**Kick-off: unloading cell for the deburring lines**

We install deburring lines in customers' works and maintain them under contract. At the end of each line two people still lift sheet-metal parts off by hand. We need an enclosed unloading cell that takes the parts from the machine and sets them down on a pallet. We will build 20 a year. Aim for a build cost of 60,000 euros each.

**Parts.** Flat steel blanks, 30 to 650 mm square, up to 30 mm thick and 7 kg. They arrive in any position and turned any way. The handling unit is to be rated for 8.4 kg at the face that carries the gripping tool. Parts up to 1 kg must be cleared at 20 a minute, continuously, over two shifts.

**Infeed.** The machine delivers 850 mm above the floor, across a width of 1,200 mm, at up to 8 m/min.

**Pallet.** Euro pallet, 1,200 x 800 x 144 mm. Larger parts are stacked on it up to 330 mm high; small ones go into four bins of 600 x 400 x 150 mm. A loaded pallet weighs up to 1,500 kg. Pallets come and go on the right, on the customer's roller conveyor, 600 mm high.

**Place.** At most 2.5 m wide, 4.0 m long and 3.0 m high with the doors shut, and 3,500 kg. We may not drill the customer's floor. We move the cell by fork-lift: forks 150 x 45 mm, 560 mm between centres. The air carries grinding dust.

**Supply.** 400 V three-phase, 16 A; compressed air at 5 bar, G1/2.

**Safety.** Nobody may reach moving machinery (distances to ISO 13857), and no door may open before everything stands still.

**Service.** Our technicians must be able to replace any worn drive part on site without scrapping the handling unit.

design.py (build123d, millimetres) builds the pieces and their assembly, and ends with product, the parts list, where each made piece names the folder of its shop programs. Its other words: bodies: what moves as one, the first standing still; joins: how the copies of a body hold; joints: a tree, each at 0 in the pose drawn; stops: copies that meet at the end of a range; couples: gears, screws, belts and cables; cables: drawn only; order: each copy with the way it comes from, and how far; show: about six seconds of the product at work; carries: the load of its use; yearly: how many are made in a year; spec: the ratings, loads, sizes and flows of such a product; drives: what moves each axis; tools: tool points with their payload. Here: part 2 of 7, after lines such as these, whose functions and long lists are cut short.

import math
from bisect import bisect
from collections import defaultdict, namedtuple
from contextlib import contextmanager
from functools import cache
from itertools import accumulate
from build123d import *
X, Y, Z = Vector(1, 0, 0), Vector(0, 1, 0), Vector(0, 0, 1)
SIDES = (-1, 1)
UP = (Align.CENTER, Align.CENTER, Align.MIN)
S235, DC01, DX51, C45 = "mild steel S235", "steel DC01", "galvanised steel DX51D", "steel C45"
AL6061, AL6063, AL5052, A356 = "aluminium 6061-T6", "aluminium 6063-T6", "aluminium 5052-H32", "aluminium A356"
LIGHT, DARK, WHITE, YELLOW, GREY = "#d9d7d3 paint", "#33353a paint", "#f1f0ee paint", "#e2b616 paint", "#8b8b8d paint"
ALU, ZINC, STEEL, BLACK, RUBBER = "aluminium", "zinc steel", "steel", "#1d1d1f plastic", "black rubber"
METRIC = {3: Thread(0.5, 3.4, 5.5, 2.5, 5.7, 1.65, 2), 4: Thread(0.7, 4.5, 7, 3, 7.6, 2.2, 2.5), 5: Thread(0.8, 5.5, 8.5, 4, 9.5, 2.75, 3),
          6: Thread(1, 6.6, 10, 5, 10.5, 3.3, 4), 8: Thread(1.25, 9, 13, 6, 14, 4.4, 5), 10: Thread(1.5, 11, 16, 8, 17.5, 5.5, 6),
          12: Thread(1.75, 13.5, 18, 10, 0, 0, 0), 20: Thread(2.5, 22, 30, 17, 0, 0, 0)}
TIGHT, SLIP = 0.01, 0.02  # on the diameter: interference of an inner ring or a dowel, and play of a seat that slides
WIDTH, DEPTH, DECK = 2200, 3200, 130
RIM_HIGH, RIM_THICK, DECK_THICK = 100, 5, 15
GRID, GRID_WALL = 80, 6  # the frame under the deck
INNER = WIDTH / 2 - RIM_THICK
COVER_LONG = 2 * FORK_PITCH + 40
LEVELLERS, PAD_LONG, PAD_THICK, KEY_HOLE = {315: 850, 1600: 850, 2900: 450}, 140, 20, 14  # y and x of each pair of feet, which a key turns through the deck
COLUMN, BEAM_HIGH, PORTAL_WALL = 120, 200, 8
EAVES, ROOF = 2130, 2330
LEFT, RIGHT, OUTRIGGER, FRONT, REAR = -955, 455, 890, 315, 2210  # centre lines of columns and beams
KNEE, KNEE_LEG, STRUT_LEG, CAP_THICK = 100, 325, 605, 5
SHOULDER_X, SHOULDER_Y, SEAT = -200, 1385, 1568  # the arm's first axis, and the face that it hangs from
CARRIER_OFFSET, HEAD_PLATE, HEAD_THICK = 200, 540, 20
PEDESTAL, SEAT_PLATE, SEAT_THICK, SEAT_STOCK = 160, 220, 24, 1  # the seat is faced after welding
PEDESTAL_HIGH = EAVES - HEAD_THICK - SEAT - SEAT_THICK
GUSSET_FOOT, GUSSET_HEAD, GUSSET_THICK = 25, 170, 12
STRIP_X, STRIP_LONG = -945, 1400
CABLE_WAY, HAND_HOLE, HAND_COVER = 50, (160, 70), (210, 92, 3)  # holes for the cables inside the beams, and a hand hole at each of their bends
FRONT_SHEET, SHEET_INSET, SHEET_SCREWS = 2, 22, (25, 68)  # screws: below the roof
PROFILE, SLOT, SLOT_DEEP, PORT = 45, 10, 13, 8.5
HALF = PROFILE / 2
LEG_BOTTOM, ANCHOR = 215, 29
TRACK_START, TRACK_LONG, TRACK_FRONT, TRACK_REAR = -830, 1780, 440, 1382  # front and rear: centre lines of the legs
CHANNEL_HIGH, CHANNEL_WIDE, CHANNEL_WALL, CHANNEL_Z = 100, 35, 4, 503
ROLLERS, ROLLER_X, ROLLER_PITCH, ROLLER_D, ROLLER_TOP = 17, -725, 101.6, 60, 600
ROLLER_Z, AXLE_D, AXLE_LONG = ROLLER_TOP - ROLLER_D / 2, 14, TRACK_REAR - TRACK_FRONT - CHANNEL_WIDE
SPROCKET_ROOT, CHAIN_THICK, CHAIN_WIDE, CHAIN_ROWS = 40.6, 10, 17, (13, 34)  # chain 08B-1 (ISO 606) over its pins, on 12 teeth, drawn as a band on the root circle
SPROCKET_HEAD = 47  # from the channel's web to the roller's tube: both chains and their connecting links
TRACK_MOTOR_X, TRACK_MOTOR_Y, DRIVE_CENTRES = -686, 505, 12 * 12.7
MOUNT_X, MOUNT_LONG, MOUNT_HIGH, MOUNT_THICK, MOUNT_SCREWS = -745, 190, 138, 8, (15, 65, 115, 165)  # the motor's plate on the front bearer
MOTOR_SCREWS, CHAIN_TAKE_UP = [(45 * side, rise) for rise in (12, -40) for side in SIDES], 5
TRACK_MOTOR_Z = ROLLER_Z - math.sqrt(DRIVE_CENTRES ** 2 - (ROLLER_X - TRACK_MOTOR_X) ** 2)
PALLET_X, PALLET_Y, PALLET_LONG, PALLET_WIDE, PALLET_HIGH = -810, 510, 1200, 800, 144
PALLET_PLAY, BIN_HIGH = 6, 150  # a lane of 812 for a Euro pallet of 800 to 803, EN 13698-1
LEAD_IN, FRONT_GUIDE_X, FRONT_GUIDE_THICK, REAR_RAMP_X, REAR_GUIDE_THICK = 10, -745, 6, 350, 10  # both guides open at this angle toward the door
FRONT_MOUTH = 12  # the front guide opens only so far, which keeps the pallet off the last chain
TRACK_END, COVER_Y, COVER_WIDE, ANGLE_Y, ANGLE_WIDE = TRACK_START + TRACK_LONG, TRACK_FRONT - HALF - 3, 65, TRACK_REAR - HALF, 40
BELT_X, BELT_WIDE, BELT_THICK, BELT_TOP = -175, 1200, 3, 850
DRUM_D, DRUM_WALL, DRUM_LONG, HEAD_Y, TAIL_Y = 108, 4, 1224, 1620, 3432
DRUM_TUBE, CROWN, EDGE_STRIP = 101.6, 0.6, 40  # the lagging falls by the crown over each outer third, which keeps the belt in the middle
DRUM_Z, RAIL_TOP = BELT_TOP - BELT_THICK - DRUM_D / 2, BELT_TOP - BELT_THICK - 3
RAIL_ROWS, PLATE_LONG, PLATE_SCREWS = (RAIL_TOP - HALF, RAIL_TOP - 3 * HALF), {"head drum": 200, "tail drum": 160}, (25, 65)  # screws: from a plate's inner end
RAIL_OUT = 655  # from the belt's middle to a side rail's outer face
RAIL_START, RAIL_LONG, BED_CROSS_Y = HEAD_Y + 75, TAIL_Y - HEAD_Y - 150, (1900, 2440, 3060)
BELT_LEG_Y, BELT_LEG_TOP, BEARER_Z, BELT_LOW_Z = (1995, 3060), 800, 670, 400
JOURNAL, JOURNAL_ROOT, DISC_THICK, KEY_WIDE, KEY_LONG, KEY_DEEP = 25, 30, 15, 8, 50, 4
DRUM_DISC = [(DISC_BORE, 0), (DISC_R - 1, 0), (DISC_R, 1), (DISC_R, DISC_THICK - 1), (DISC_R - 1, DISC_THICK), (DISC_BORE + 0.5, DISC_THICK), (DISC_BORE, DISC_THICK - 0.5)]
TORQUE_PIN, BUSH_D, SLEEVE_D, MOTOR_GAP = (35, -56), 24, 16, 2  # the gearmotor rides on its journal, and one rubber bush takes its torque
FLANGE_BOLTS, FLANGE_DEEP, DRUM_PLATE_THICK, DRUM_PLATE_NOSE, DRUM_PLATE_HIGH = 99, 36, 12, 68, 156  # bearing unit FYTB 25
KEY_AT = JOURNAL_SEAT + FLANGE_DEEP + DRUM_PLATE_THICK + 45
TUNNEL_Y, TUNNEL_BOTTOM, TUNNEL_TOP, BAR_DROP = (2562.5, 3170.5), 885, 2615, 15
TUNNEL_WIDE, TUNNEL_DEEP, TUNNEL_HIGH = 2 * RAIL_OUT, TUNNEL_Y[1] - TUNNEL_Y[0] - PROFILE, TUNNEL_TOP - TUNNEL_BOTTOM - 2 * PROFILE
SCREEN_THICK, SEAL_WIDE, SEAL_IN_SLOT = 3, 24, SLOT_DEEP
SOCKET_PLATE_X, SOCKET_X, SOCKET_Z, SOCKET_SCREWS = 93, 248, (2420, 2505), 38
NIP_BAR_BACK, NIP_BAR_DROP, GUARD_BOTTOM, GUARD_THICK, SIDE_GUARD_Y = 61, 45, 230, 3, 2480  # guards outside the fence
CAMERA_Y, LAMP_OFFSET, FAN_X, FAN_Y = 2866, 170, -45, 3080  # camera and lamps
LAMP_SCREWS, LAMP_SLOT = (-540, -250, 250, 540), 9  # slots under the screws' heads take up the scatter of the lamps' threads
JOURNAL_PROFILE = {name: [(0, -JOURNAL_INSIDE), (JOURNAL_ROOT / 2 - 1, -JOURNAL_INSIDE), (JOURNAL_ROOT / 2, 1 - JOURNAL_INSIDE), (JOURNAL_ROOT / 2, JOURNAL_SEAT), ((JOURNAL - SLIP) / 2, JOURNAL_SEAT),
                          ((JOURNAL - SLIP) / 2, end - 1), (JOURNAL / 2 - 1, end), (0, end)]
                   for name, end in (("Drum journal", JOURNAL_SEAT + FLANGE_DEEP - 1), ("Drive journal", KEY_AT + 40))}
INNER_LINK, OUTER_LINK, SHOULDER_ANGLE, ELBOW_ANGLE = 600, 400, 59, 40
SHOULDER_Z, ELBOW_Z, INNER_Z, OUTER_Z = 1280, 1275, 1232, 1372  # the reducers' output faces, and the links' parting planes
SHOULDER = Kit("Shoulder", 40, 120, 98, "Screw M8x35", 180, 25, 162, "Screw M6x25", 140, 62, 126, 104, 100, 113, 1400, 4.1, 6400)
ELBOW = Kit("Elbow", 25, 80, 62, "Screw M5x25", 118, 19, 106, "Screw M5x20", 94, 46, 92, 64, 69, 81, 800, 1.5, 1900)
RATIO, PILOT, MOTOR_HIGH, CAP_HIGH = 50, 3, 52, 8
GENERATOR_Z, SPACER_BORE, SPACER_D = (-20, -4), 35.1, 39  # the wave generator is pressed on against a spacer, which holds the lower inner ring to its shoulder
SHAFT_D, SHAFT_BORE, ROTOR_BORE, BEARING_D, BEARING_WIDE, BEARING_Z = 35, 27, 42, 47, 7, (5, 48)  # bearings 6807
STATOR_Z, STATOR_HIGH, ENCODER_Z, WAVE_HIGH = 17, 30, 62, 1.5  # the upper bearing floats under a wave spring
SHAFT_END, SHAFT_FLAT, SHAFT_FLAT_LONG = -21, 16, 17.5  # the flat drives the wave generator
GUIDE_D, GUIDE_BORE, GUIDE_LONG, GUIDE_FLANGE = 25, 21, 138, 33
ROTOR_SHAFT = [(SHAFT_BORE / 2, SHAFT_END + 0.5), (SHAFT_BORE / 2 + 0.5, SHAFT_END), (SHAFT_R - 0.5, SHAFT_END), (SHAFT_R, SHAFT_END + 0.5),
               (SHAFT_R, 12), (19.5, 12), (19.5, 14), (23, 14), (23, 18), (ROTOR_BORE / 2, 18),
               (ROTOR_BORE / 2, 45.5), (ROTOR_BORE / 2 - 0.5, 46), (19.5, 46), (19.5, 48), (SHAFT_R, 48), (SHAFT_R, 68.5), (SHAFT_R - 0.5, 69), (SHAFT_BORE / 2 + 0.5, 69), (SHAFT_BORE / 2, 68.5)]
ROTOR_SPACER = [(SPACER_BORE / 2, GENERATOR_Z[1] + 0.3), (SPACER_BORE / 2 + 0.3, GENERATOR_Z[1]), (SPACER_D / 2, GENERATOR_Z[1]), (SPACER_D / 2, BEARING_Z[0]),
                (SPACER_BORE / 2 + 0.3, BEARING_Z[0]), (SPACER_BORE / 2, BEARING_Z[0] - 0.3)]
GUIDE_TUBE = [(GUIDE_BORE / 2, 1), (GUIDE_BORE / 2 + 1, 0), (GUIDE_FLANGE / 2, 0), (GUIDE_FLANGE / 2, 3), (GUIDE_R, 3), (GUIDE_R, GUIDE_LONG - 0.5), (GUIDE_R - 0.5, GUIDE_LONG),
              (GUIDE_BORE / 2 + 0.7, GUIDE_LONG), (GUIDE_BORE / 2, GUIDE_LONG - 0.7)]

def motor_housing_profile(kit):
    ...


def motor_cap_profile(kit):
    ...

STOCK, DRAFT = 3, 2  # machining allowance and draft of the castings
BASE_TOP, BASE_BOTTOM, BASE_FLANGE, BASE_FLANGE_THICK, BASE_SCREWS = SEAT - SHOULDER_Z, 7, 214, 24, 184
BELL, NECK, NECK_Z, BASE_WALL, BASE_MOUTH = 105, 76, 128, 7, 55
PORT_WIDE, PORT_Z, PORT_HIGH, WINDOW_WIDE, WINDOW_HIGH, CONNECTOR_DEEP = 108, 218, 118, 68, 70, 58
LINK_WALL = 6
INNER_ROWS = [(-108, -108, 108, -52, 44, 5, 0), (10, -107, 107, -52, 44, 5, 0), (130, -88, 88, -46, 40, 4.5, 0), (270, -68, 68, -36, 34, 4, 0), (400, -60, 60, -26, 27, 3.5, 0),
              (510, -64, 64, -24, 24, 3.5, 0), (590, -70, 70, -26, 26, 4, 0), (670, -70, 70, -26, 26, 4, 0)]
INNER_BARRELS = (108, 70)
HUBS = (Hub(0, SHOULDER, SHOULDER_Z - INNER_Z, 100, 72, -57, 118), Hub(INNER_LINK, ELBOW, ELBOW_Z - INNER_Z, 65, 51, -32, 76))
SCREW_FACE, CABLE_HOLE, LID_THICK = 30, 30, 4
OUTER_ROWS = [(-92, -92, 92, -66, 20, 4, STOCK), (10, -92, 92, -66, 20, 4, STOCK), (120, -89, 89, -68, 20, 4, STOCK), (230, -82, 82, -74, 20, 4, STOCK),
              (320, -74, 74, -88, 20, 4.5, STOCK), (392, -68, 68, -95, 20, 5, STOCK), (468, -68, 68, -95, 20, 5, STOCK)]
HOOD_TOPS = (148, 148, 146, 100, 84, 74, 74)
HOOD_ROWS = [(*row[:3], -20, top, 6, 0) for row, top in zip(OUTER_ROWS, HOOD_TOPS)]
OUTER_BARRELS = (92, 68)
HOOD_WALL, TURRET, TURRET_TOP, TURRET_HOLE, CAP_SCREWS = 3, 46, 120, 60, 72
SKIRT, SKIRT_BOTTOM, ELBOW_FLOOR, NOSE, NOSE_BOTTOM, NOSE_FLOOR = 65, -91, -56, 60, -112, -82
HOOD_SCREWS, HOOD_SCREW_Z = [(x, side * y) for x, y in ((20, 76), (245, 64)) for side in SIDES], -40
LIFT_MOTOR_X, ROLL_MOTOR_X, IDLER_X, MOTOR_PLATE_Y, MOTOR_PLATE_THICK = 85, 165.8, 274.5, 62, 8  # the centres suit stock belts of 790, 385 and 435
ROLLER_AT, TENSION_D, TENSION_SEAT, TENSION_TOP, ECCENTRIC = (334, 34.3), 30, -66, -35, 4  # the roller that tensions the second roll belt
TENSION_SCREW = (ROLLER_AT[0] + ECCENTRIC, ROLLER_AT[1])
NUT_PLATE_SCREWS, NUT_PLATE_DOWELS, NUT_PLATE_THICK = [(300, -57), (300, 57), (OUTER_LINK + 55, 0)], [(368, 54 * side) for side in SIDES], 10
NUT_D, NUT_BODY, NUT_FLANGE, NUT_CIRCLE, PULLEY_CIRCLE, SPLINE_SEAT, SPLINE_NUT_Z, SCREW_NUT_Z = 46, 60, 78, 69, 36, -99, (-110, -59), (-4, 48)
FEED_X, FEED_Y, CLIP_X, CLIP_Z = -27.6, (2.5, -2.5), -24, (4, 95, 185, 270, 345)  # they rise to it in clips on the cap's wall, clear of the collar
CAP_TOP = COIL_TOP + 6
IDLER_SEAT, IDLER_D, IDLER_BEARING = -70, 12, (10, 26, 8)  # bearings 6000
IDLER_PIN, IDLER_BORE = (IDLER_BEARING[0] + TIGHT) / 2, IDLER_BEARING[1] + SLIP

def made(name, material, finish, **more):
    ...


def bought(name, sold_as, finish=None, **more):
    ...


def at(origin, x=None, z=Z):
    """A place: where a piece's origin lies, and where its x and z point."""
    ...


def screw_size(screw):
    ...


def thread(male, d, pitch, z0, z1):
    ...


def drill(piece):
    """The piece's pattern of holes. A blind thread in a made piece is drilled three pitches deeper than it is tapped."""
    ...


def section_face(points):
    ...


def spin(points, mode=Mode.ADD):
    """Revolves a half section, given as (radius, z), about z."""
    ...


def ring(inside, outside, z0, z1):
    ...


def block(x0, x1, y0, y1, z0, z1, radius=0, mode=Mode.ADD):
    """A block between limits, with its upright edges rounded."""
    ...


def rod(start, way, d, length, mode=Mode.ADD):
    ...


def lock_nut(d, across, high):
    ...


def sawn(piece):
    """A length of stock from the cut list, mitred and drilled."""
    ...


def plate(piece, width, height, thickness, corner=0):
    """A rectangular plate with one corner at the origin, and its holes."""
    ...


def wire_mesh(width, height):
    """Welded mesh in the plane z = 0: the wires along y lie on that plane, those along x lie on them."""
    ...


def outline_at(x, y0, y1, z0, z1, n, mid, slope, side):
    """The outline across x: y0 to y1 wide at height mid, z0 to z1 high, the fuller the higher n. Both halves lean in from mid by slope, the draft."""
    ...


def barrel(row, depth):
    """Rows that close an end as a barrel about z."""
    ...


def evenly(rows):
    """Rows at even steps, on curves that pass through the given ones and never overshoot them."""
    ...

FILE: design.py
def lofted(rows, start, end, wall=0, side=0):
    """A smooth solid along x through the rows; with wall, the room inside it. side: only what lies above or below the parting."""
    if wall:
        def slope(k, i):
            a, b = rows[max(k - 1, 0)], rows[min(k + 1, len(rows) - 1)]
            return (b[i] - a[i]) / (b[0] - a[0])
        rows = [(r[0], *(r[i] + wall * math.hypot(1, slope(k, i)) * (1 if i % 2 else -1) for i in range(1, 5)), *r[5:]) for k, r in enumerate(rows)]
    first, last = (rows[0][0] + wall, *rows[0][1:]), (rows[-1][0] - wall, *rows[-1][1:])
    rows = [(*r[:6], r[6] - side * bool(wall)) for r in evenly([*barrel(first, start - wall), *rows[1:-1], *barrel(last, wall - end)[::-1]])]
    near = [(rows[max(k - 1, 0)], rows[min(k + 1, len(rows) - 1)]) for k in range(len(rows))]
    steep = [min(math.hypot(1, abs(b[2] - a[2]) / (b[0] - a[0])), 4) for a, b in near]
    return Solid.make_loft([outline_at(*r, math.tan(math.radians(DRAFT)) * s, side) for r, s in zip(rows, steep)])


def boss(x, y, radius, tip, root, edge=0):
    """A drafted round boss that has its radius at the tip, where its edge may be broken."""
    way, wide = math.copysign(edge, root - tip), radius + abs(root - tip) * math.tan(math.radians(DRAFT))
    points = [(0, tip), (radius - edge, tip), *([(radius, tip + way)] if edge else []), (wide, root), (0, root)]
    return Pos(x, y, 0) * Solid.revolve(section_face(points), 360, Axis.Z)


# ---------------------------------------------------------------- base and portal


@made("Side tube", S235, LIGHT)
def make_side_tube():
    return sawn("Side tube")


@made("Middle tube", S235, LIGHT)
def make_middle_tube():
    return sawn("Middle tube")


@made("Cross tube", S235, LIGHT)
def make_cross_tube():
    return sawn("Cross tube")


@made("Fork tube", S235, LIGHT)
def make_fork_tube():
    return sawn("Fork tube")


@made("Pocket lintel", S235, LIGHT)
def make_pocket_lintel():
    return sawn("Pocket lintel")


@made("Leveller pad", S235, LIGHT)
def make_leveller_pad():
    return sawn("Leveller pad")


@made("End rim", S235, LIGHT)
def make_end_rim():
    return sawn("End rim")


@made("Side rim", S235, LIGHT)
def make_side_rim():
    return sawn("Side rim")


@made("Column", S235, LIGHT)
def make_column():
    return sawn("Column")


@made("Service column", S235, LIGHT)
def make_service_column():
    return sawn("Service column")


@made("Front beam", S235, LIGHT)
def make_front_beam():
    return sawn("Front beam")


@made("Left beam", S235, LIGHT)
def make_left_beam():
    return sawn("Left beam")


def hand_hole(piece):
    """Its middle, and the way that it looks, in the beam's coordinates."""
    if piece == "Right beam":
        return Vector(SHOULDER_Y + CARRIER_OFFSET - FRONT, 0, -BEAM_HIGH / 2), -Z
    return Vector(OUTRIGGER + COLUMN / 2 - RIGHT, -COLUMN / 2, 0), -Y


def opened_beam(piece):
    middle, out = hand_hole(piece)
    with BuildPart() as beam:
        add(sawn(piece))
        with BuildSketch(Plane(middle, x_dir=X, z_dir=out)):
            SlotOverall(*HAND_HOLE)
        extrude(amount=-PORTAL_WALL, mode=Mode.SUBTRACT)
    return beam.part


@made("Hand hole cover", S235, LIGHT)
def make_hand_hole_cover():
    return plate("Hand hole cover", *HAND_COVER, 10)


@made("Front sheet", DC01, LIGHT)
def make_front_sheet():
    return plate("Front sheet", RIGHT - LEFT + COLUMN, BEAM_HIGH, FRONT_SHEET)


@made("Right beam", S235, LIGHT)
def make_right_beam():
    return opened_beam("Right beam")


@made("Rear beam", S235, LIGHT)
def make_rear_beam():
    return opened_beam("Rear beam")


@made("Carrier beam", S235, LIGHT)
def make_carrier_beam():
    return sawn("Carrier beam")


@made("Knee brace", S235, LIGHT)
def make_knee_brace():
    return sawn("Knee brace")


@made("Strut", S235, LIGHT)
def make_strut():
    return sawn("Strut")


@made("Pedestal tube", S235, LIGHT)
def make_pedestal_tube():
    return sawn("Pedestal tube")


@made("Left deck", S235, LIGHT)
def make_left_deck():
    return plate("Left deck", INNER, DEPTH - 2 * RIM_THICK, DECK_THICK)


@made("Right deck", S235, LIGHT)
def make_right_deck():
    return plate("Right deck", INNER, DEPTH - 2 * RIM_THICK, DECK_THICK)


@made("Pocket cover", S235, LIGHT)
def make_pocket_cover():
    return plate("Pocket cover", COVER_LONG - 1, RIM_HIGH, RIM_THICK)


@made("Beam cap", S235, LIGHT)
def make_beam_cap():
    return plate("Beam cap", COLUMN, BEAM_HIGH, CAP_THICK, 1.5 * PORTAL_WALL)


@made("Head plate", S235, LIGHT)
def make_head_plate():
    return plate("Head plate", HEAD_PLATE, HEAD_PLATE, HEAD_THICK, 20)


@made("Seat plate", S235, LIGHT)
def make_seat_plate():
    return plate("Seat plate", SEAT_PLATE, SEAT_PLATE, SEAT_THICK, 15)


@made("Gusset", S235, LIGHT)
def make_gusset():
    with BuildPart() as gusset:
        with BuildSketch():
            Polygon((0, 0), (GUSSET_FOOT, 0), (GUSSET_HEAD, PEDESTAL_HIGH), (0, PEDESTAL_HIGH), align=None)
        extrude(amount=GUSSET_THICK)
    return gusset.part


@bought("Roof mesh", "welded wire mesh 100 x 100 x 3, cut to size", DARK, material=S235)
def make_roof_mesh():
    return wire_mesh(RIGHT - LEFT, REAR - FRONT)


@bought("Levelling foot", "levelling foot 100 x M20, 30 kN, with hexagon socket 10 and nylon locking patch", ZINC, material=S235, threads=thread(True, 20, 2.5, 7, 80))
def make_levelling_foot():
    with BuildPart() as foot:
        spin([(0, 0), (50, 0), (50, 4), (18, 7), (10, 7), (10, 79), (9, 80), (0, 80)])
        with BuildSketch(Plane.XY.offset(80)):
            RegularPolygon(5, 6, major_radius=False)
        extrude(amount=-12, mode=Mode.SUBTRACT)
    return foot.part


@bought("Deck plug", "ribbed blanking plug for hole 14", "#d9d7d3 plastic", material="LDPE")
def make_deck_plug():
    r = KEY_HOLE / 2 + 0.04
    return spun("", [(0, 1), (r + 1, 1), (r + 2, 0), (r, 0), (r, -10), (r - 1.5, -10), (r - 1.5, -1), (0, -1)])


@bought("Cable hanger", "stand-off cable clip 10, self-adhesive", BLACK, material="PA6")
def make_cable_hanger():
    with BuildPart() as hanger:
        block(-20, 20, -20, 20, -3, 0, 4)
        block(-4, 4, -9, 9, -GRID / 2 - 9, -3)
        rod((-4, 0, -GRID / 2), X, 10.5, 8, Mode.SUBTRACT)
    return hanger.part


@bought("Light strip", "LED status strip 24 V 10 W, green, self-adhesive", "#58e84e plastic", material="PC", grams=180)
def make_light_strip():
    with BuildPart() as strip:
        block(0, STRIP_LONG, 0, 16, 0, 10)
        fillet(strip.edges().filter_by(Axis.X).group_by(Axis.Z)[-1], 4)
    return strip.part


# ---------------------------------------------------------------- pallet track


@made("Track bearer", AL6063, ALU)
def make_track_bearer():
    return sawn("Track bearer")


@made("Track leg", AL6063, ALU)
def make_track_leg():
    return sawn("Track leg")


@made("Track cross bar", AL6063, ALU)
def make_track_cross_bar():
    return sawn("Track cross bar")


@made("Shelf cross bar", AL6063, ALU)
def make_shelf_cross_bar():
    return sawn("Shelf cross bar")


@made("Shelf bar", AL6063, ALU)
def make_shelf_bar():
    return sawn("Shelf bar")


@made("Chain cover", AL6063, ALU)
def make_chain_cover():
    return sawn("Chain cover")


@made("Guide angle", AL6063, ALU)
def make_guide_angle():
    return sawn("Guide angle")


@made("Pallet guide", AL6063, ALU)
def make_pallet_guide():
    return sawn("Pallet guide")


def guide_rail(piece, start, back, face, mouth, ramp_x, thickness):
    """A guide along the track, in the cell's x and y. Its face opens to the mouth in a ramp that ends at ramp_x."""
    ramp = abs(mouth - face) / math.tan(math.radians(LEAD_IN))
    with BuildPart() as rail:
        with BuildSketch():
            Polygon((start, back), (start, face), (ramp_x - ramp, face), (ramp_x, mouth), *([(TRACK_END, mouth)] if ramp_x < TRACK_END else []), (TRACK_END, back), align=None)
        extrude(amount=thickness, dir=Z)
        drill(piece)
    return rail.part


@made("Front pallet guide", AL5052, ALU)
def make_front_pallet_guide():
    return guide_rail("Front pallet guide", FRONT_GUIDE_X, TRACK_FRONT - HALF, PALLET_Y - PALLET_PLAY, PALLET_Y - PALLET_PLAY - FRONT_MOUTH, TRACK_END, FRONT_GUIDE_THICK)


@made("Rear pallet guide", AL5052, ALU)
def make_rear_pallet_guide():
    return guide_rail("Rear pallet guide", TRACK_START, ANGLE_Y + ANGLE_WIDE, PALLET_Y + PALLET_WIDE + PALLET_PLAY, ANGLE_Y, REAR_RAMP_X, REAR_GUIDE_THICK)


@made("Track end cap", AL5052, ALU)
def make_track_end_cap():
    return plate("Track end cap", PROFILE, PROFILE + CHANNEL_HIGH, 3, 2)


@made("Front channel", DX51, ZINC)
def make_front_channel():
    return sawn("Front channel")


@made("Rear channel", DX51, ZINC)
def make_rear_channel():
    return sawn("Rear channel")


def band(r0, r1, apart, thick, wide):
    """A belt or chain round a wheel at the origin and a wheel on the x axis."""
    lean = math.asin((r0 - r1) / apart)

    def loop(more):
        a, b = ((x + (r + more) * math.sin(lean), (r + more) * math.cos(lean)) for x, r in ((0, r0), (apart, r1)))
        with BuildSketch(mode=Mode.PRIVATE) as inside:
            with BuildLine():
                Line(a, b)
                ThreePointArc(b, (apart + r1 + more, 0), (b[0], -b[1]))
                Line((b[0], -b[1]), (a[0], -a[1]))
                ThreePointArc((a[0], -a[1]), (-r0 - more, 0), a)
            make_face()
        return inside.sketch

    with BuildPart() as belt:
        extrude(loop(thick), wide / 2, both=True)
        extrude(loop(0), wide / 2, both=True, mode=Mode.SUBTRACT)
    return belt.part


def make_slot_nut(d):
    """A hammer-head nut: it drops into the slot, which runs along x, and a quarter turn brings it under the lips."""
    with BuildPart() as nut:
        spin([(d / 2, -1), (4.9, -1), (4.9, -4), (9.7, -4), (9.7, -7.8), (7.2, -10.5), (d / 2, -10.5)])
        block(-4.9, 4.9, -10, 10, -SLOT_DEEP, 0, mode=Mode.INTERSECT)
    return nut.part


@bought("Frame foot", "adjustable foot 80 x M10 with anchor hole", "stainless steel 304", material="stainless steel 304", threads=thread(True, 10, 1.5, 30, 108))
def make_frame_foot():
    with BuildPart() as foot:
        spin([(0, 0), (40, 0), (40, 6), (38, 8), (18, 8), (9, 18), (9, 28), (5, 28), (5, 107), (4, 108), (0, 108)])
        rod((0, 0, LEG_BOTTOM - DECK - 8), Z, 18, 8)  # lock nut
        drill("Frame foot")
    return foot.part


ROLLER = "conveyor roller 60 x 3 with axle 14 on ball bearings, double sprocket 08B 12 teeth, 250 kg"


@bought("Roller axle", ROLLER, STEEL, grams=1100)
def make_roller_axle():
    with BuildPart() as axle:
        Cylinder(AXLE_D / 2, AXLE_LONG, align=UP)
        for z in (0, AXLE_LONG - 2):
            rod((0, 0, z), Z, 17, 2)
        drill("Roller axle")
    return axle.part


@bought("Roller", ROLLER, ZINC, grams=4300)
def make_roller():
    r, root, bore_r, end = ROLLER_D / 2, SPROCKET_ROOT / 2, AXLE_D / 2 + 0.05, AXLE_LONG - 2.1
    with BuildPart() as roller:
        spin([(bore_r, 2.1), (root, 2.1), (root, SPROCKET_HEAD), (r - 2, SPROCKET_HEAD), (r, SPROCKET_HEAD + 2), (r, end - 2), (r - 2, end), (bore_r, end),
              (bore_r, end - 20), (r - 3, end - 20), (r - 3, SPROCKET_HEAD + 20), (bore_r, SPROCKET_HEAD + 20)])
    return roller.part


@bought("Roller chain", "roller chain 08B-1, 28 links with connecting link", "blackened steel", grams=240)
def make_roller_chain():
    return band(SPROCKET_ROOT / 2, SPROCKET_ROOT / 2, ROLLER_PITCH, CHAIN_THICK, CHAIN_WIDE)


@bought("Drive chain", "roller chain 08B-1, 36 links with connecting link", "blackened steel", grams=310)
def make_drive_chain():
    return band(SPROCKET_ROOT / 2, SPROCKET_ROOT / 2, DRIVE_CENTRES, CHAIN_THICK, CHAIN_WIDE)


def motor_barrel(start, way, d, length):
    """A three-phase motor with its ribs and fan cowl."""
    with Locations(at(start, z=way)):
        Cylinder(d / 2 - 6, length - 45, align=UP)
        with Locations((0, 0, 10)), PolarLocations(d / 2 - 6, 16):
            Box(12, 3, length - 60, align=UP)
        with Locations((0, 0, length - 45)):
            Cylinder(d / 2, 35, align=UP)
        with Locations((0, 0, length - 10)):
            Cone(d / 2, d / 2 - 10, 10, align=UP)


TRACK_GEARMOTOR = "geared motor 400 V 0.37 kW, 69 rpm, with sprocket 08B 12 teeth"


@bought("Track gearmotor", TRACK_GEARMOTOR, DARK, grams=9500)
def make_track_gearmotor():
    with BuildPart() as motor:
        block(-55.5, 55, -55, 55, 0, 95, 10)
        motor_barrel((55, 0, 50), X, 110, 220)
        block(110, 180, 45, 75, 15, 85, 5)  # terminal box
        rod((0, 0, 0), Z, 18.1, 60, Mode.SUBTRACT)
        drill("Track gearmotor")
    return motor.part


@bought("Track motor shaft", TRACK_GEARMOTOR, STEEL, grams=400)
def make_track_motor_shaft():
    with BuildPart() as shaft:
        spin([(0, -28), (SPROCKET_ROOT / 2, -28), (SPROCKET_ROOT / 2, -0.1), (9, -0.1), (9, 59.9), (0, 59.9)])
    return shaft.part


@made("Track motor plate", S235, DARK)
def make_track_motor_plate():
    with BuildPart() as mount:
        add(plate("Track motor plate", MOUNT_LONG, MOUNT_HIGH, MOUNT_THICK, 6))
        with BuildSketch():  # slots that tension the chain
            with Locations(*[(TRACK_MOTOR_X + x - MOUNT_X, TRACK_MOTOR_Z + z - CHANNEL_Z + MOUNT_HIGH) for x, z in MOTOR_SCREWS]):
                SlotOverall(METRIC[8].clear + 2 * CHAIN_TAKE_UP, METRIC[8].clear, rotation=90)
        extrude(amount=MOUNT_THICK, mode=Mode.SUBTRACT)
    return mount.part


@made("Motor spacer", S235, ZINC)
def make_motor_spacer():
    return sawn("Motor spacer")


@made("Stop plate", S235, ZINC)
def make_stop_plate():
    return plate("Stop plate", TRACK_REAR - TRACK_FRONT + PROFILE, 75, 10, 6)


@made("Pallet stop", S235, ZINC)
def make_pallet_stop():
    return plate("Pallet stop", 110, 280, 20, 10)


@made("Shelf", AL5052, ALU)
def make_shelf():
    return plate("Shelf", 470, 540, 5, 8)


@bought("Junction box", "sensor junction box 24 V, 4 x M12", BLACK, grams=300)
def make_junction_box():
    with BuildPart() as box:
        block(-45, 45, -20, 20, 0, 4, 4)
        block(-28, 28, -20, 20, 4, 55, 8)
        drill("Junction box")
    return box.part


@bought("Photocell", "diffuse photocell 24 V PNP", "#7a1a1a plastic", grams=40)
def make_photocell():
    with BuildPart() as cell:
        block(-22, 22, -10, 10, 0, 4, 2)
        block(-10, 10, -10, 10, 4, 36, 2)
        rod((0, 10, 24), Y, 12, 2)
        drill("Photocell")
    return cell.part


@bought("Pallet", "EPAL Euro pallet 1200 x 800", "spruce", material="spruce", grams=24000)
def make_pallet():
    board, rows = 22, ((0, 100), (327.5, 472.5), (700, 800))
    with BuildPart() as pallet:
        for x in (0, (PALLET_LONG - 145) / 2, PALLET_LONG - 145):
            block(x, x + 145, 0, PALLET_WIDE, PALLET_HIGH - 2 * board, PALLET_HIGH - board)
            for y0, y1 in rows:
                block(x, x + 145, y0, y1, board, PALLET_HIGH - 2 * board)
        for y0, y1 in rows:
            block(0, PALLET_LONG, y0, y1, 0, board)
        for y0, y1 in ((0, 145), (186, 286), (327.5, 472.5), (514, 614), (655, 800)):
            block(0, PALLET_LONG, y0, y1, PALLET_HIGH - board, PALLET_HIGH)
    return pallet.part


@bought("Bin", "Euro container 600 x 400 x 150", "#38393b plastic", material="PP", grams=1600, prop=True)
def make_bin():
    a, b = PALLET_LONG / 4 - 1, PALLET_WIDE / 4 - 1
    with BuildPart() as box:
        block(12 - a, a - 12, 12 - b, b - 12, 0, BIN_HIGH, 8)
        for z0, z1 in ((12, 18), (BIN_HIGH - 22, BIN_HIGH - 18), (BIN_HIGH - 5, BIN_HIGH)):
            block(-a, a, -b, b, z0, z1, 14)
        for x in (-250, -130, 130, 250):
            block(x - 2, x + 2, -b, b, 12, BIN_HIGH)
        for y in (-150, 150):
            block(-a, a, y - 2, y + 2, 12, BIN_HIGH)
        block(15 - a, a - 15, 15 - b, b - 15, 4, BIN_HIGH, 5, Mode.SUBTRACT)
        with BuildSketch(Plane.YZ):  # hand holes
            with Locations((0, BIN_HIGH - 42)):
                SlotOverall(130, 30)
        extrude(amount=a, both=True, mode=Mode.SUBTRACT)
    return box.part


@bought("Workpiece", "laser-cut steel blank", STEEL, material=DC01, prop=True)
def make_workpiece():
    with BuildPart() as blank:
        block(-85, 85, -40, 40, 0, 3, 10)
        with GridLocations(120, 0, 2, 1):
            Hole(10)
    return blank.part


# ---------------------------------------------------------------- belt conveyor and camera tunnel


@made("Belt rail", AL6063, ALU)
def make_belt_rail():
    return sawn("Belt rail")


@made("Bed cross bar", AL6063, ALU)
def make_bed_cross_bar():
    return sawn("Bed cross bar")


@made("Front belt leg", AL6063, ALU)
def make_front_belt_leg():
    return sawn("Front belt leg")


@made("Rear belt leg", AL6063, ALU)
def make_rear_belt_leg():
    return sawn("Rear belt leg")


@made("Belt bearer", AL6063, ALU)
def make_belt_bearer():
    return sawn("Belt bearer")


@made("Wide bar", AL6063, ALU)
def make_wide_bar():
    return sawn("Wide bar")


@made("Deep bar", AL6063, ALU)
def make_deep_bar():
    return sawn("Deep bar")


@made("Tunnel post", AL6063, ALU)
def make_tunnel_post():
    return sawn("Tunnel post")


@made("Belt edge strip", AL6063, ALU)
def make_belt_edge_strip():
    return sawn("Belt edge strip")


@made("Nip bar", AL6063, ALU)
def make_nip_bar():
    return sawn("Nip bar")


@made("Tension block", S235, ZINC)
def make_tension_block():
    return sawn("Tension block")


@made("Drum tube", S235, STEEL)
def make_drum_tube():
    return sawn("Drum tube")


@bought("Tension screw", "ISO4026 M8x50")
def make_tension_screw():
    return grub(8, 50)


@bought("Tension nut", "ISO4035 M8", ZINC)
def make_tension_nut():
    return lock_nut(8, 13, 4)


@made("Belt bed", DX51, ZINC)
def make_belt_bed():
    return plate("Belt bed", 2 * RAIL_OUT, RAIL_LONG, BELT_TOP - BELT_THICK - RAIL_TOP)


@made("Drum disc", S235, STEEL)
def make_drum_disc():
    return spun("Drum disc", DRUM_DISC)


@bought("Drum lagging", "rubber lagging 3, vulcanised on and ground crowned, true to the journals", RUBBER, material="rubber NR")
def make_drum_lagging():
    r = DRUM_D / 2
    return spun("", [(DRUM_TUBE / 2, 0), (r - CROWN, 0), (r, DRUM_LONG / 3), (r, 2 * DRUM_LONG / 3), (r - CROWN, DRUM_LONG), (DRUM_TUBE / 2, DRUM_LONG)])


@made("Drum journal", S235, STEEL)
def make_drum_journal():
    with BuildPart() as journal:
        spin(JOURNAL_PROFILE["Drum journal"])
    return journal.part


@made("Drive journal", S235, STEEL)
def make_drive_journal():
    with BuildPart() as journal:
        spin(JOURNAL_PROFILE["Drive journal"])
        with BuildSketch(Plane.YZ.offset(JOURNAL / 2 - KEY_DEEP)):  # keyway to DIN 6885
            with Locations((0, KEY_AT)):
                SlotOverall(KEY_LONG, KEY_WIDE, rotation=90)
        extrude(amount=KEY_DEEP, mode=Mode.SUBTRACT)
    return journal.part


@bought("Drum key", "parallel key DIN 6885 A 8 x 7 x 50", STEEL, material=C45)
def make_drum_key():
    with BuildPart() as key:
        with BuildSketch():
            SlotOverall(KEY_LONG, KEY_WIDE)
        extrude(amount=7)
    return key.part


def drum_plate(piece):
    """Carries a bearing of the head drum."""
    with BuildPart() as side:
        block(-DRUM_PLATE_NOSE, PLATE_LONG["head drum"], -DRUM_PLATE_HIGH / 2, DRUM_PLATE_HIGH / 2, 0, DRUM_PLATE_THICK, 28)
        Hole(JOURNAL / 2 + 5)
        drill(piece)
    return side.part


@made("Bearing plate", S235, LIGHT)
def make_bearing_plate():
    return drum_plate("Bearing plate")


@made("Drive plate", S235, LIGHT)
def make_drive_plate():
    return drum_plate("Drive plate")


@made("Tail plate", S235, LIGHT)
def make_tail_plate():
    with BuildPart() as side:
        block(-DRUM_PLATE_NOSE, PLATE_LONG["tail drum"], -DRUM_PLATE_HIGH / 3, DRUM_PLATE_HIGH / 3, 0, DRUM_PLATE_THICK, 20)
        Hole(JOURNAL / 2 + 5)
        drill("Tail plate")
        with BuildSketch():  # slots for tensioning
            with Locations(*[(PLATE_LONG["tail drum"] - back, z - DRUM_Z) for back in PLATE_SCREWS for z in RAIL_ROWS]):
                SlotOverall(29, METRIC[8].clear)
        extrude(amount=DRUM_PLATE_THICK, mode=Mode.SUBTRACT)
    return side.part


FLANGE_BEARING = "flange bearing unit FYTB 25 with grub screws"


@bought("Bearing housing", FLANGE_BEARING, DARK, material="cast iron", grams=520)
def make_bearing_housing():
    with BuildPart() as housing:
        with BuildSketch():
            SlotOverall(130, 31)
            Circle(34)
        extrude(amount=14)
        Cylinder(32, 27, align=UP)
        spin([(0, 0), (17.05, 0), (17.05, 11.95), (19.05, 11.95), (19.05, 20.05), (17.05, 20.05), (17.05, 27), (0, 27)], Mode.SUBTRACT)
        drill("Bearing housing")
    return housing.part


@bought("Bearing insert", FLANGE_BEARING, STEEL, grams=120)
def make_bearing_insert():
    return spun("Bearing insert", [(JOURNAL / 2, 2), (17, 2), (17, 12), (19, 12), (19, 20), (17, 20), (17, FLANGE_DEEP), (JOURNAL / 2, FLANGE_DEEP)])


@bought("Bearing set screw", "ISO4026 M6x6")
def make_bearing_set_screw():
    return grub(6, 6)


TORQUE_BUSH = "rubber-metal bush 10 x 24 x 16, 2.5 kN"


@bought("Torque bush", TORQUE_BUSH, RUBBER, material="rubber NR")
def make_torque_bush():
    return spun("", ring(SLEEVE_D, BUSH_D, MOTOR_GAP, MOTOR_GAP + DRUM_PLATE_THICK))


@bought("Torque sleeve", TORQUE_BUSH, STEEL, material=S235)
def make_torque_sleeve():
    return spun("", ring(10.2, SLEEVE_D, 0, 2 * MOTOR_GAP + DRUM_PLATE_THICK))


BELT_GEARMOTOR = "shaft-mounted geared motor 400 V 0.25 kW, 30 rpm, with RS-422 encoder"


@bought("Belt gearmotor", BELT_GEARMOTOR, "#3d3f44 paint", grams=11000)
def make_belt_gearmotor():
    with BuildPart() as motor:
        with BuildSketch():
            with Locations((0, 6)):
                RectangleRounded(104, 124, 26)
            with Locations((2, -90)):
                RectangleRounded(100, 130, 20)
        extrude(amount=100)
        fillet(motor.faces().sort_by(Axis.Z)[-1].edges(), 10)
        motor_barrel((52, -95, 60), X, 116, 135)
        block(70, 135, -175, -140, 35, 85, 5)  # terminal box
        rod((0, 0, 0), Z, 40.1, 92, Mode.SUBTRACT)
        rod((0, 0, 39.95), Z, 46.1, 12.1, Mode.SUBTRACT)
        drill("Belt gearmotor")
    return motor.part


@bought("Belt motor hub", BELT_GEARMOTOR, STEEL, grams=600)
def make_belt_motor_hub():
    with BuildPart() as hub:
        spin(ring(JOURNAL + TIGHT, 40, 0.1, 91.9))
        spin(ring(40, 46, 40, 52))  # the shoulder between its bearings
        block(-KEY_WIDE / 2, KEY_WIDE / 2, 0, JOURNAL / 2 + 3.3, 0, 92, mode=Mode.SUBTRACT)
    return hub.part


@bought("Belt", "polyurethane conveyor belt 1200 x 3, finger-spliced in place", "#3b3c3c rubber", material="TPU", grams=16500)
def make_belt():
    return band(DRUM_D / 2, DRUM_D / 2, TAIL_Y - HEAD_Y, BELT_THICK, BELT_WIDE)


@made("Nip guard", DC01, WHITE)
def make_nip_guard():
    return plate("Nip guard", 2 * (RAIL_OUT + DRUM_PLATE_THICK + 3), 195, 3, 5)


@made("Rear guard", S235, LIGHT)
def make_rear_guard():
    return plate("Rear guard", TUNNEL_WIDE + 2 * PROFILE, BEARER_Z - PROFILE - 5 - GUARD_BOTTOM, GUARD_THICK, 8)


@made("Side guard", S235, LIGHT)
def make_side_guard():
    return plate("Side guard", BELT_LEG_Y[1] + HALF - SIDE_GUARD_Y, BEARER_Z + PROFILE - GUARD_BOTTOM, GUARD_THICK, 8)


def screen(piece, clear):
    return plate(piece, clear + SEAL_IN_SLOT, TUNNEL_HIGH + SEAL_IN_SLOT, SCREEN_THICK)

def screen_seal(clear):
    """Edge seal round a screen; it fills the profiles' slots, and the screen squeezes its lips by 0.9 each."""
    with BuildPart() as seal:
        block(-SEAL_IN_SLOT, clear + SEAL_IN_SLOT, -SEAL_IN_SLOT, TUNNEL_HIGH + SEAL_IN_SLOT, -SLOT / 2, SLOT / 2)
        block(SEAL_WIDE, clear - SEAL_WIDE, SEAL_WIDE, TUNNEL_HIGH - SEAL_WIDE, -SLOT, SLOT, mode=Mode.SUBTRACT)
        block(-SEAL_IN_SLOT / 2, clear + SEAL_IN_SLOT / 2, -SEAL_IN_SLOT / 2, TUNNEL_HIGH + SEAL_IN_SLOT / 2, 0.9 - SCREEN_THICK / 2, SCREEN_THICK / 2 - 0.9, mode=Mode.SUBTRACT)
    return seal.part


@made("Front screen", AL5052, WHITE)
def make_front_screen():
    return screen("Front screen", TUNNEL_WIDE)


@made("Rear screen", AL5052, WHITE)
def make_rear_screen():
    return screen("Rear screen", TUNNEL_WIDE)


@made("Left screen", AL5052, WHITE)
def make_left_screen():
    return screen("Left screen", TUNNEL_DEEP)


@made("Right screen", AL5052, WHITE)
def make_right_screen():
    return screen("Right screen", TUNNEL_DEEP)


@bought("Wide seal", "EPDM panel seal for slot 10, vulcanised frame, wide", RUBBER, material="rubber EPDM")
def make_wide_seal():
    return screen_seal(TUNNEL_WIDE)


@bought("Side seal", "EPDM panel seal for slot 10, vulcanised frame, narrow", RUBBER, material="rubber EPDM")
def make_side_seal():
    return screen_seal(TUNNEL_DEEP)


@made("Tunnel roof", AL5052, WHITE)
def make_tunnel_roof():
    wide, deep = TUNNEL_WIDE + 2 * PROFILE, TUNNEL_DEEP + 2 * PROFILE
    with BuildPart() as roof:
        block(0, wide, 0, deep, 0, 4, 3)
        with BuildSketch():
            with Locations([(wide / 2 + x, CAMERA_Y + end * LAMP_OFFSET - TUNNEL_Y[0] + HALF) for x in LAMP_SCREWS for end in SIDES]):
                SlotOverall(LAMP_SLOT, METRIC[6].clear)
        extrude(amount=4, mode=Mode.SUBTRACT)
        drill("Tunnel roof")
    return roof.part


@made("Socket plate", AL5052, WHITE)
def make_socket_plate():
    return plate("Socket plate", BELT_X + RAIL_OUT + PROFILE - SOCKET_PLATE_X, TUNNEL_TOP - ROOF + 20, 4, 3)


@bought("Camera socket", "panel socket M32 for camera data and 24 V", STEEL, grams=90)
def make_camera_socket():
    with BuildPart() as socket:
        with BuildSketch():
            SlotOverall(2 * SOCKET_SCREWS + 16, 30)
        extrude(amount=-6)
        spin([(10, -6), (20, -6), (20, 6), (16, 6), (16, 0), (10, 0)])
        rod((0, 0, -6), Z, 20, 6, Mode.SUBTRACT)
        rod((0, 0, -6), Z, 20, 4)
        drill("Camera socket")
    return socket.part


@bought("Camera", "GigE line camera 24 V 6 W with encoder input and 16 mm lens", BLACK, grams=650)
def make_camera():
    with BuildPart() as camera:
        block(-31, 31, -31, 31, -70, 0, 5)
        spin([(0, -70), (24, -70), (24, -100), (28, -104), (28, -130), (23, -130), (23, -124), (0, -122)])
        drill("Camera")
    return camera.part


@bought("Line lamp", "line light with LEDs, 24 V 40 W, four M6 threads in its back", ALU, grams=1700)
def make_line_lamp():
    with BuildPart() as lamp:
        block(-BELT_WIDE / 2, BELT_WIDE / 2, -20, 20, -36, 0)
        chamfer(lamp.edges().filter_by(Axis.X).group_by(Axis.Z)[0], 8)
        drill("Line lamp")
    return lamp.part


@bought("Roof fan", "axial fan 24 V 2 W with guard", BLACK, grams=140)
def make_roof_fan():
    with BuildPart() as fan:
        spin(ring(84, 112, 0, 14))
        Cylinder(18, 14, align=UP)
        with Locations((0, 0, 10)), PolarLocations(30, 8):
            Box(28, 4, 4, align=UP)
        drill("Roof fan")
    return fan.part


# ---------------------------------------------------------------- arm: castings and covers


def base_core(beyond=0):
    """The room in the arm's base; beyond is the length of the core's prints."""
    inside, low, top = NECK - BASE_WALL, -beyond, BASE_TOP + 2 * STOCK + 4 + beyond
    with BuildPart() as core:
        spin([(0, low - 3), (SHOULDER.case / 2 - STOCK, low), (SHOULDER.case / 2 - STOCK, 48), (78, 56), (inside + 2, 95), (inside, NECK_Z), (inside, BASE_TOP - BASE_FLANGE_THICK - 6),
              (BASE_MOUTH, BASE_TOP - BASE_FLANGE_THICK + 4), (BASE_MOUTH, top), (0, top + 3)])
        with BuildSketch(Plane.XZ):
            with Locations((-(BASE_FLANGE / 2 + 10 + beyond) / 2, PORT_Z)):
                RectangleRounded(BASE_FLANGE / 2 + 10 + beyond, WINDOW_HIGH, 4)
        extrude(amount=WINDOW_WIDE / 2, both=True, taper=DRAFT)
    return core.part


def base_outside():
    """The base as it leaves the sand, parted in the plane y = 0."""
    half, top = BASE_FLANGE / 2 + 2, BASE_TOP + 2
    lean = half * math.tan(math.radians(DRAFT))
    with BuildPart() as casting:
        with BuildSketch(Plane.XZ):
            with BuildLine():
                Polyline((BELL, 22), (BELL, 0), (0, 0), (0, BASE_TOP - 10), (NECK + 8, BASE_TOP - 12), (NECK + 8, BASE_TOP - BASE_FLANGE_THICK - 2), (NECK, BASE_TOP - BASE_FLANGE_THICK - 12), (NECK, NECK_Z))
                TangentArc((NECK, NECK_Z), (BELL, 22), tangent=(0, -1))
            make_face()
        revolve(axis=Axis.Z)
        for side in SIDES:
            split(bisect_by=Plane((0, 0, BASE_BOTTOM - 2 - lean), z_dir=Z.rotate(Axis.X, side * DRAFT)), keep=Keep.TOP)
        with BuildSketch(Plane.XZ):
            with Locations((0, top + lean - (BASE_FLANGE_THICK + lean + 5) / 2)):
                Rectangle(2 * (half + lean), BASE_FLANGE_THICK + lean + 5)
        extrude(amount=half, both=True, taper=DRAFT)
        with BuildSketch(Plane.XZ):
            with Locations((-(half + 2) / 2, PORT_Z)):
                RectangleRounded(half + 2, PORT_HIGH, 4)
        extrude(amount=PORT_WIDE / 2, both=True, taper=DRAFT)
    return casting.part


@made("Arm base", A356, YELLOW)
def make_arm_base():
    half = BASE_FLANGE / 2
    with BuildPart() as base:
        add(base_outside())
        add(base_core(), mode=Mode.SUBTRACT)
        block(-half, half, -half, half, BASE_BOTTOM, BASE_TOP, 12, Mode.INTERSECT)
        spin([(0, 0), (SHOULDER.flange / 2 + 1, 0), (SHOULDER.flange / 2 + 1, SHOULDER.flange_top), (SHOULDER.case / 2 + 0.02, SHOULDER.flange_top), (SHOULDER.case / 2 + 0.02, 55), (0, 55)], Mode.SUBTRACT)
        drill("Arm base")
    return base.part


@cache
def inner_outside():
    with BuildPart() as casting:
        add(lofted(INNER_ROWS, *INNER_BARRELS))
        for hub in HUBS:
            add(boss(hub.x, 0, hub.crown - 1.5, hub.face + PILOT + STOCK, 8))
            add(boss(hub.x, 0, hub.lid, hub.under - STOCK, -8))
    return casting.part


@cache
def inner_core(beyond=1):
    """The room in the inner link; its prints leave through the two openings below."""
    with BuildPart() as core:
        add(lofted(INNER_ROWS, *INNER_BARRELS, LINK_WALL))
        add(boss(0, 0, HUBS[0].opening / 2 + 5, SCREW_FACE - STOCK, 60), mode=Mode.SUBTRACT)
        for hub in HUBS:
            add(boss(hub.x, 0, hub.lid - 2, hub.under + 17, -70), mode=Mode.SUBTRACT)
            add(boss(hub.x, 0, hub.opening / 2 - STOCK - 3, hub.under - STOCK - beyond, 0))
        add(boss(INNER_LINK, 0, HUBS[1].opening / 2 - STOCK - 3, SCREW_FACE - STOCK, 2))
    return core.part


@made("Inner link", A356, YELLOW)
def make_inner_link():
    with BuildPart() as link:
        add(inner_outside())
        add(inner_core(), mode=Mode.SUBTRACT)
        for hub in HUBS:
            seat, top = hub.kit.output / 2 + 0.02, hub.face + PILOT
            with Locations((hub.x, 0, 0)):
                add(Solid.revolve(section_face([(0, top + 9), (hub.crown + 3, top + 9), (hub.crown + 3, top), (seat, top), (seat, hub.face), (CABLE_HOLE / 2, hub.face), (CABLE_HOLE / 2, SCREW_FACE),
                                                (hub.opening / 2, SCREW_FACE), (hub.opening / 2, hub.under), (hub.lid + 3, hub.under), (hub.lid + 3, hub.under - 9), (0, hub.under - 9)]), 360, Axis.Z), mode=Mode.SUBTRACT)
        drill("Inner link")
    return link.part


def rib(x, y, radius, top):
    """A drafted rib from a screw's place out to the nearest wall."""
    with BuildSketch(Plane.XY.offset(top), mode=Mode.PRIVATE) as plan:
        out = Vector(0, math.copysign(20, y)) if y else Vector(20, 0)
        SlotCenterPoint(Vector(x, y) + out, (x, y), 2 * radius)
    return extrude(plan.sketch, top + 110, dir=-Z, taper=-DRAFT * 0.75, mode=Mode.PRIVATE)


@cache
def outer_core():
    with BuildPart() as room:
        add(lofted(OUTER_ROWS, *OUTER_BARRELS, LINK_WALL, -1))
        for x, radius, top in ((0, SKIRT - 5, ELBOW_FLOOR), (IDLER_X, 19, IDLER_SEAT + 8 + STOCK), (OUTER_LINK, NOSE - 10, NOSE_FLOOR)):
            add(boss(x, 0, radius, top, -110), mode=Mode.SUBTRACT)
        add(rib(*TENSION_SCREW, 10, TENSION_SEAT + STOCK), mode=Mode.SUBTRACT)
        for x, y in (*HOOD_SCREWS, *NUT_PLATE_SCREWS, *NUT_PLATE_DOWELS, *((x, side * MOTOR_PLATE_Y) for x in (LIFT_MOTOR_X, ROLL_MOTOR_X) for side in SIDES)):
            add(rib(x, y, 9 if (x, y) in HOOD_SCREWS else 7, STOCK + 2), mode=Mode.SUBTRACT)
        add(boss(0, 0, ELBOW.case / 2 - STOCK - 2, SKIRT_BOTTOM - STOCK - 1, -40))
    return room.part


@cache
def outer_outside():
    with BuildPart() as casting:
        add(lofted(OUTER_ROWS, *OUTER_BARRELS, side=-1))
        add(boss(0, 0, SKIRT - 1, SKIRT_BOTTOM - STOCK, -30))
        add(boss(OUTER_LINK, 0, NOSE - 1, NOSE_BOTTOM - STOCK, -40))
    return casting.part


@made("Outer link", A356, YELLOW)
def make_outer_link():
    seat = ELBOW_Z + ELBOW.flange_top - OUTER_Z
    with BuildPart() as link:
        add(outer_outside())
        add(outer_core(), mode=Mode.SUBTRACT)
        split(bisect_by=Plane.XY, keep=Keep.BOTTOM)
        spin([(0, -100), (SKIRT + 3, -100), (SKIRT + 3, SKIRT_BOTTOM), (ELBOW.flange / 2 + 1, SKIRT_BOTTOM), (ELBOW.flange / 2 + 1, seat), (ELBOW.case / 2 + 0.02, seat), (ELBOW.case / 2 + 0.02, -45), (0, -45)], Mode.SUBTRACT)
        for d, z0, z1 in ((2 * NOSE + 6, -120, NOSE_BOTTOM), (NUT_FLANGE + 2, NOSE_BOTTOM, SPLINE_SEAT), (NUT_BODY + 0.04, SPLINE_SEAT, -75)):
            rod((OUTER_LINK, 0, z0), Z, d, z1 - z0, Mode.SUBTRACT)
        for d, z0, z1 in ((46, IDLER_SEAT + 8, -50), (IDLER_BORE, IDLER_SEAT, IDLER_SEAT + 8), (21, IDLER_SEAT - 1.5, IDLER_SEAT)):
            rod((IDLER_X, 0, z0), Z, d, z1 - z0, Mode.SUBTRACT)
        rod((*TENSION_SCREW, TENSION_SEAT), Z, 24, 2 * STOCK, Mode.SUBTRACT)
        for x, y in HOOD_SCREWS:
            rod((x, y, HOOD_SCREW_Z), -Z, 12, 50, Mode.SUBTRACT)
        drill("Outer link")
    return link.part


@made("Hood", "PA12", GREY)
def make_hood():
    with BuildPart() as room:
        add(lofted(HOOD_ROWS, *OUTER_BARRELS, HOOD_WALL, 1))
        rod((OUTER_LINK, 0, 20), Z, 2 * (TURRET - HOOD_WALL), TURRET_TOP - 24)
        for x, y in HOOD_SCREWS:
            block(x - 7, x + 7, *sorted((y - math.copysign(7, y), y + math.copysign(30, y))), -2, 16, 6, Mode.SUBTRACT)
        rod((0, 0, HOOD_TOPS[0] - 8), Z, 36, 10, Mode.SUBTRACT)
    with BuildPart() as hood:
        add(lofted(HOOD_ROWS, *OUTER_BARRELS, side=1))
        add(boss(OUTER_LINK, 0, TURRET, TURRET_TOP, 30, 2))
        add(boss(0, 0, 20, HOOD_TOPS[0] + 1.5, HOOD_TOPS[0] - 6, 1))
        add(room.part, mode=Mode.SUBTRACT)
        rod((OUTER_LINK, 0, TURRET_TOP - 5), Z, TURRET_HOLE, 6, Mode.SUBTRACT)
        drill("Hood")
    return hood.part


@made("Quill cap", "PA12", GREY)
def make_quill_cap():
    high, bore_r = CAP_TOP - TURRET_TOP, TURRET_HOLE / 2
    with BuildPart() as room:
        spin([(0, 0), (bore_r, 0), (bore_r, 18), (TURRET - 12, 26), (TURRET - 12, 60), (bore_r + 1, 175), (bore_r, high - 7), (bore_r - 4, high - 3), (0, high - 3)])
        for z in CLIP_Z:
            block(-TURRET, CLIP_X, -7, 7, z, z + 8, mode=Mode.SUBTRACT)
            block(FEED_X - 2.2, FEED_X + 2.2, -4.7, 4.7, z, z + 8, 2.1)
    with BuildPart() as cap:
        spin([(0, 0), (TURRET - 3, 0), (TURRET - 5, 16), (TURRET - 9, 60), (bore_r + 3.5, 175), (bore_r + 2.5, high - 6), (bore_r - 3, high), (0, high)])
        add(room.part, mode=Mode.SUBTRACT)
        drill("Quill cap")
    return cap.part


def link_lid(hub):
    with BuildPart() as lid:
        rod((0, 0, 0), -Z, 2 * hub.lid, LID_THICK)
        drill(f"{hub.kit.name} lid")
    return lid.part


@made("Shoulder lid", AL5052, YELLOW)
def make_shoulder_lid():
    return link_lid(HUBS[0])


@made("Elbow lid", AL5052, YELLOW)
def make_elbow_lid():
    return link_lid(HUBS[1])


@bought("Arm connector", "heavy-duty connector, 24 power and 48 signal contacts, with air port", "#262726 paint", grams=700)
def make_arm_connector():
    with BuildPart() as hood:
        block(-PORT_WIDE / 2 + 2, PORT_WIDE / 2 - 2, -56, 66, 0, 8, 5)
        block(-WINDOW_WIDE / 2 - 2, WINDOW_WIDE / 2 + 2, -54, 64, 8, CONNECTOR_DEEP, 8)
        drill("Arm connector")
    return hood.part


@bought("Status lamp", "signal lamp 16 mm, LED 24 V", "chrome", grams=25, threads=thread(True, 16, 1, 0, -20))
def make_status_lamp():
    with BuildPart() as lamp:
        spin([(0, -28), (8, -28), (8, 0), (13, 0), (13, 4), (9, 9), (0, 11)])
    return lamp.part


@bought("Lamp nut", "lock nut M16 x 1", ZINC, material=S235, threads=thread(False, 16, 1, 0, 3))
def make_lamp_nut():
    return lock_nut(16, 19, 3)


@bought("Brake button", "brake release push button M12, 24 V", "blackened steel", grams=12, threads=thread(True, 12, 1.75, 0, -14))
def make_brake_button():
    return spun("", [(0, -20), (4.5, -20), (4.5, -14), (6, -14), (6, 0), (8, 0), (8, 2), (5, 3), (5, 4), (0, 4.5)])


@bought("Insert M4", "INSERT M4x8")
def make_insert_m4():
    return spun("", ring(4, 5, -8, 0))


@bought("Insert M5", "INSERT M5x10")
def make_insert_m5():
    return spun("", ring(5, 6, -10, 0))


# ---------------------------------------------------------------- arm: shoulder and elbow drives


def spun(piece, profile):
    with BuildPart() as part:
        spin(profile)
        drill(piece)
    return part.part


def reducer_name(kit):
    return f"hollow strain wave reducer size {kit.size}, ratio {RATIO}, with crossed-roller bearing and lip seal"


def reducer_case(kit):
    """Circular spline and the output bearing's outer race, open toward the motor for the wave generator; a groove in the top of its flange takes the O-ring."""
    race, cup, f, case = kit.output / 2 + 0.05, kit.output / 2 - 8.4, kit.flange_top, kit.case / 2
    with BuildPart() as housing:
        spin([(race, 5), (kit.flange / 2, 5), (kit.flange / 2, f), (case + 2.6, f), (case + 2.6, f - 1.5), (case, f - 1.5), (case, kit.high - 1), (case - 1, kit.high), (kit.motor_pilot / 2, kit.high), (kit.motor_pilot / 2, kit.high - PILOT - 0.5),
              (cup, kit.high - PILOT - 0.5), (cup, f + 0.05), (race, f + 0.05), (race, 16.05), (race + 3, 16.05), (race + 3, 9.95), (race, 9.95)])
        with PolarLocations(kit.flange_circle / 2, 8, 22.5):
            Cylinder(METRIC[screw_size(kit.flange_screw)[0]].head / 2 + 0.4, 11, align=UP, mode=Mode.SUBTRACT)
        drill(f"{kit.name} reducer")
    return housing.part


def flexspline(kit):
    """The flexspline with the output bearing's inner race."""
    r, cup, f = kit.output / 2, kit.output / 2 - 8.5, kit.flange_top
    return spun(f"{kit.name} flexspline", [(GUIDE_FLANGE / 2 + 0.2, 0), (r - 0.5, 0), (r, 0.5), (r, 10), (r + 3, 10), (r + 3, 16), (r, 16), (r, f), (cup, f), (cup, kit.high - 4), (cup - 1, kit.high - 4), (cup - 1, f),
                                           (GUIDE_D / 2, f), (GUIDE_D / 2, 3), (GUIDE_FLANGE / 2 + 0.2, 3)])


def wave_generator(kit):
    low, high = (kit.high + z for z in GENERATOR_Z)
    with BuildPart() as generator:
        spin(ring(SHAFT_D - 0.02, kit.output - 19.1, low, high))
        block(SHAFT_FLAT + 0.02, SHAFT_D / 2 + 1, -10, 10, low, high)
    return generator.part


def o_ring(inside):
    """A cord of 2; its groove is 1.5 deep, and squeezes it by a quarter."""
    with BuildPart() as seal:
        Torus(inside / 2 + 1, 1)
    return seal.part


def motor_name(kit):
    return f"frameless servo motor {kit.stator} x {STATOR_HIGH}, 400 V {kit.watts} W, {kit.torque} N m"


def stator(kit):
    return spun("", ring(0.64 * kit.stator + 6, kit.stator, STATOR_Z, STATOR_Z + STATOR_HIGH))


def rotor(kit):
    return spun("", ring(ROTOR_BORE + 0.04, 0.64 * kit.stator + 5, STATOR_Z + 1, STATOR_Z + STATOR_HIGH - 1))


@bought("Shoulder reducer", reducer_name(SHOULDER), STEEL, grams=round(0.58 * SHOULDER.grams))
def make_shoulder_reducer():
    return reducer_case(SHOULDER)


@bought("Shoulder flexspline", reducer_name(SHOULDER), STEEL, grams=round(0.3 * SHOULDER.grams))
def make_shoulder_flexspline():
    return flexspline(SHOULDER)


@bought("Shoulder wave generator", reducer_name(SHOULDER), STEEL, grams=round(0.12 * SHOULDER.grams))
def make_shoulder_wave_generator():
    return wave_generator(SHOULDER)


@bought("Shoulder seal", f"O-ring NBR {SHOULDER.case} x 2", RUBBER, material="rubber NBR")
def make_shoulder_seal():
    return o_ring(SHOULDER.case)


@bought("Shoulder stator", motor_name(SHOULDER), "copper", grams=910)
def make_shoulder_stator():
    return stator(SHOULDER)


@bought("Shoulder rotor", motor_name(SHOULDER), STEEL, grams=515)
def make_shoulder_rotor():
    return rotor(SHOULDER)


@made("Shoulder motor housing", AL6061, ALU)
def make_shoulder_motor_housing():
    return spun("Shoulder motor housing", motor_housing_profile(SHOULDER))


@made("Shoulder motor cap", AL6061, ALU)
def make_shoulder_motor_cap():
    return spun("Shoulder motor cap", motor_cap_profile(SHOULDER))


@bought("Elbow reducer", reducer_name(ELBOW), STEEL, grams=round(0.58 * ELBOW.grams))
def make_elbow_reducer():
    return reducer_case(ELBOW)


@bought("Elbow flexspline", reducer_name(ELBOW), STEEL, grams=round(0.3 * ELBOW.grams))
def make_elbow_flexspline():
    return flexspline(ELBOW)


@bought("Elbow wave generator", reducer_name(ELBOW), STEEL, grams=round(0.12 * ELBOW.grams))
def make_elbow_wave_generator():
    return wave_generator(ELBOW)


@bought("Elbow seal", f"O-ring NBR {ELBOW.case} x 2", RUBBER, material="rubber NBR")
def make_elbow_seal():
    return o_ring(ELBOW.case)


@bought("Elbow stator", motor_name(ELBOW), "copper", grams=355)
def make_elbow_stator():
    return stator(ELBOW)


@bought("Elbow rotor", motor_name(ELBOW), STEEL, grams=120)
def make_elbow_rotor():
    return rotor(ELBOW)


@made("Elbow motor housing", AL6061, ALU)
def make_elbow_motor_housing():
    return spun("Elbow motor housing", motor_housing_profile(ELBOW))


@made("Elbow motor cap", AL6061, ALU)
def make_elbow_motor_cap():
    return spun("Elbow motor cap", motor_cap_profile(ELBOW))


@made("Rotor shaft", C45, STEEL)
def make_rotor_shaft():
    with BuildPart() as shaft:
        spin(ROTOR_SHAFT)
        block(SHAFT_FLAT, SHAFT_D, -10, 10, SHAFT_END, SHAFT_END + SHAFT_FLAT_LONG, mode=Mode.SUBTRACT)
    return shaft.part


@made("Rotor spacer", C45, STEEL)
def make_rotor_spacer():
    return spun("Rotor spacer", ROTOR_SPACER)


@made("Guide tube", "acetal (POM)", "white plastic")
def make_guide_tube():
    return spun("Guide tube", GUIDE_TUBE)


@bought("Motor bearing outer", "ball bearing 6807-2RS C3 35 x 47 x 7", STEEL, grams=18)
def make_motor_bearing_outer():
    return spun("", [(20.55, 0), (BEARING_D / 2, 0), (BEARING_D / 2, BEARING_WIDE), (20.55, BEARING_WIDE), (20.55, 5.05), (21.55, 5.05), (21.55, 1.95), (20.55, 1.95)])
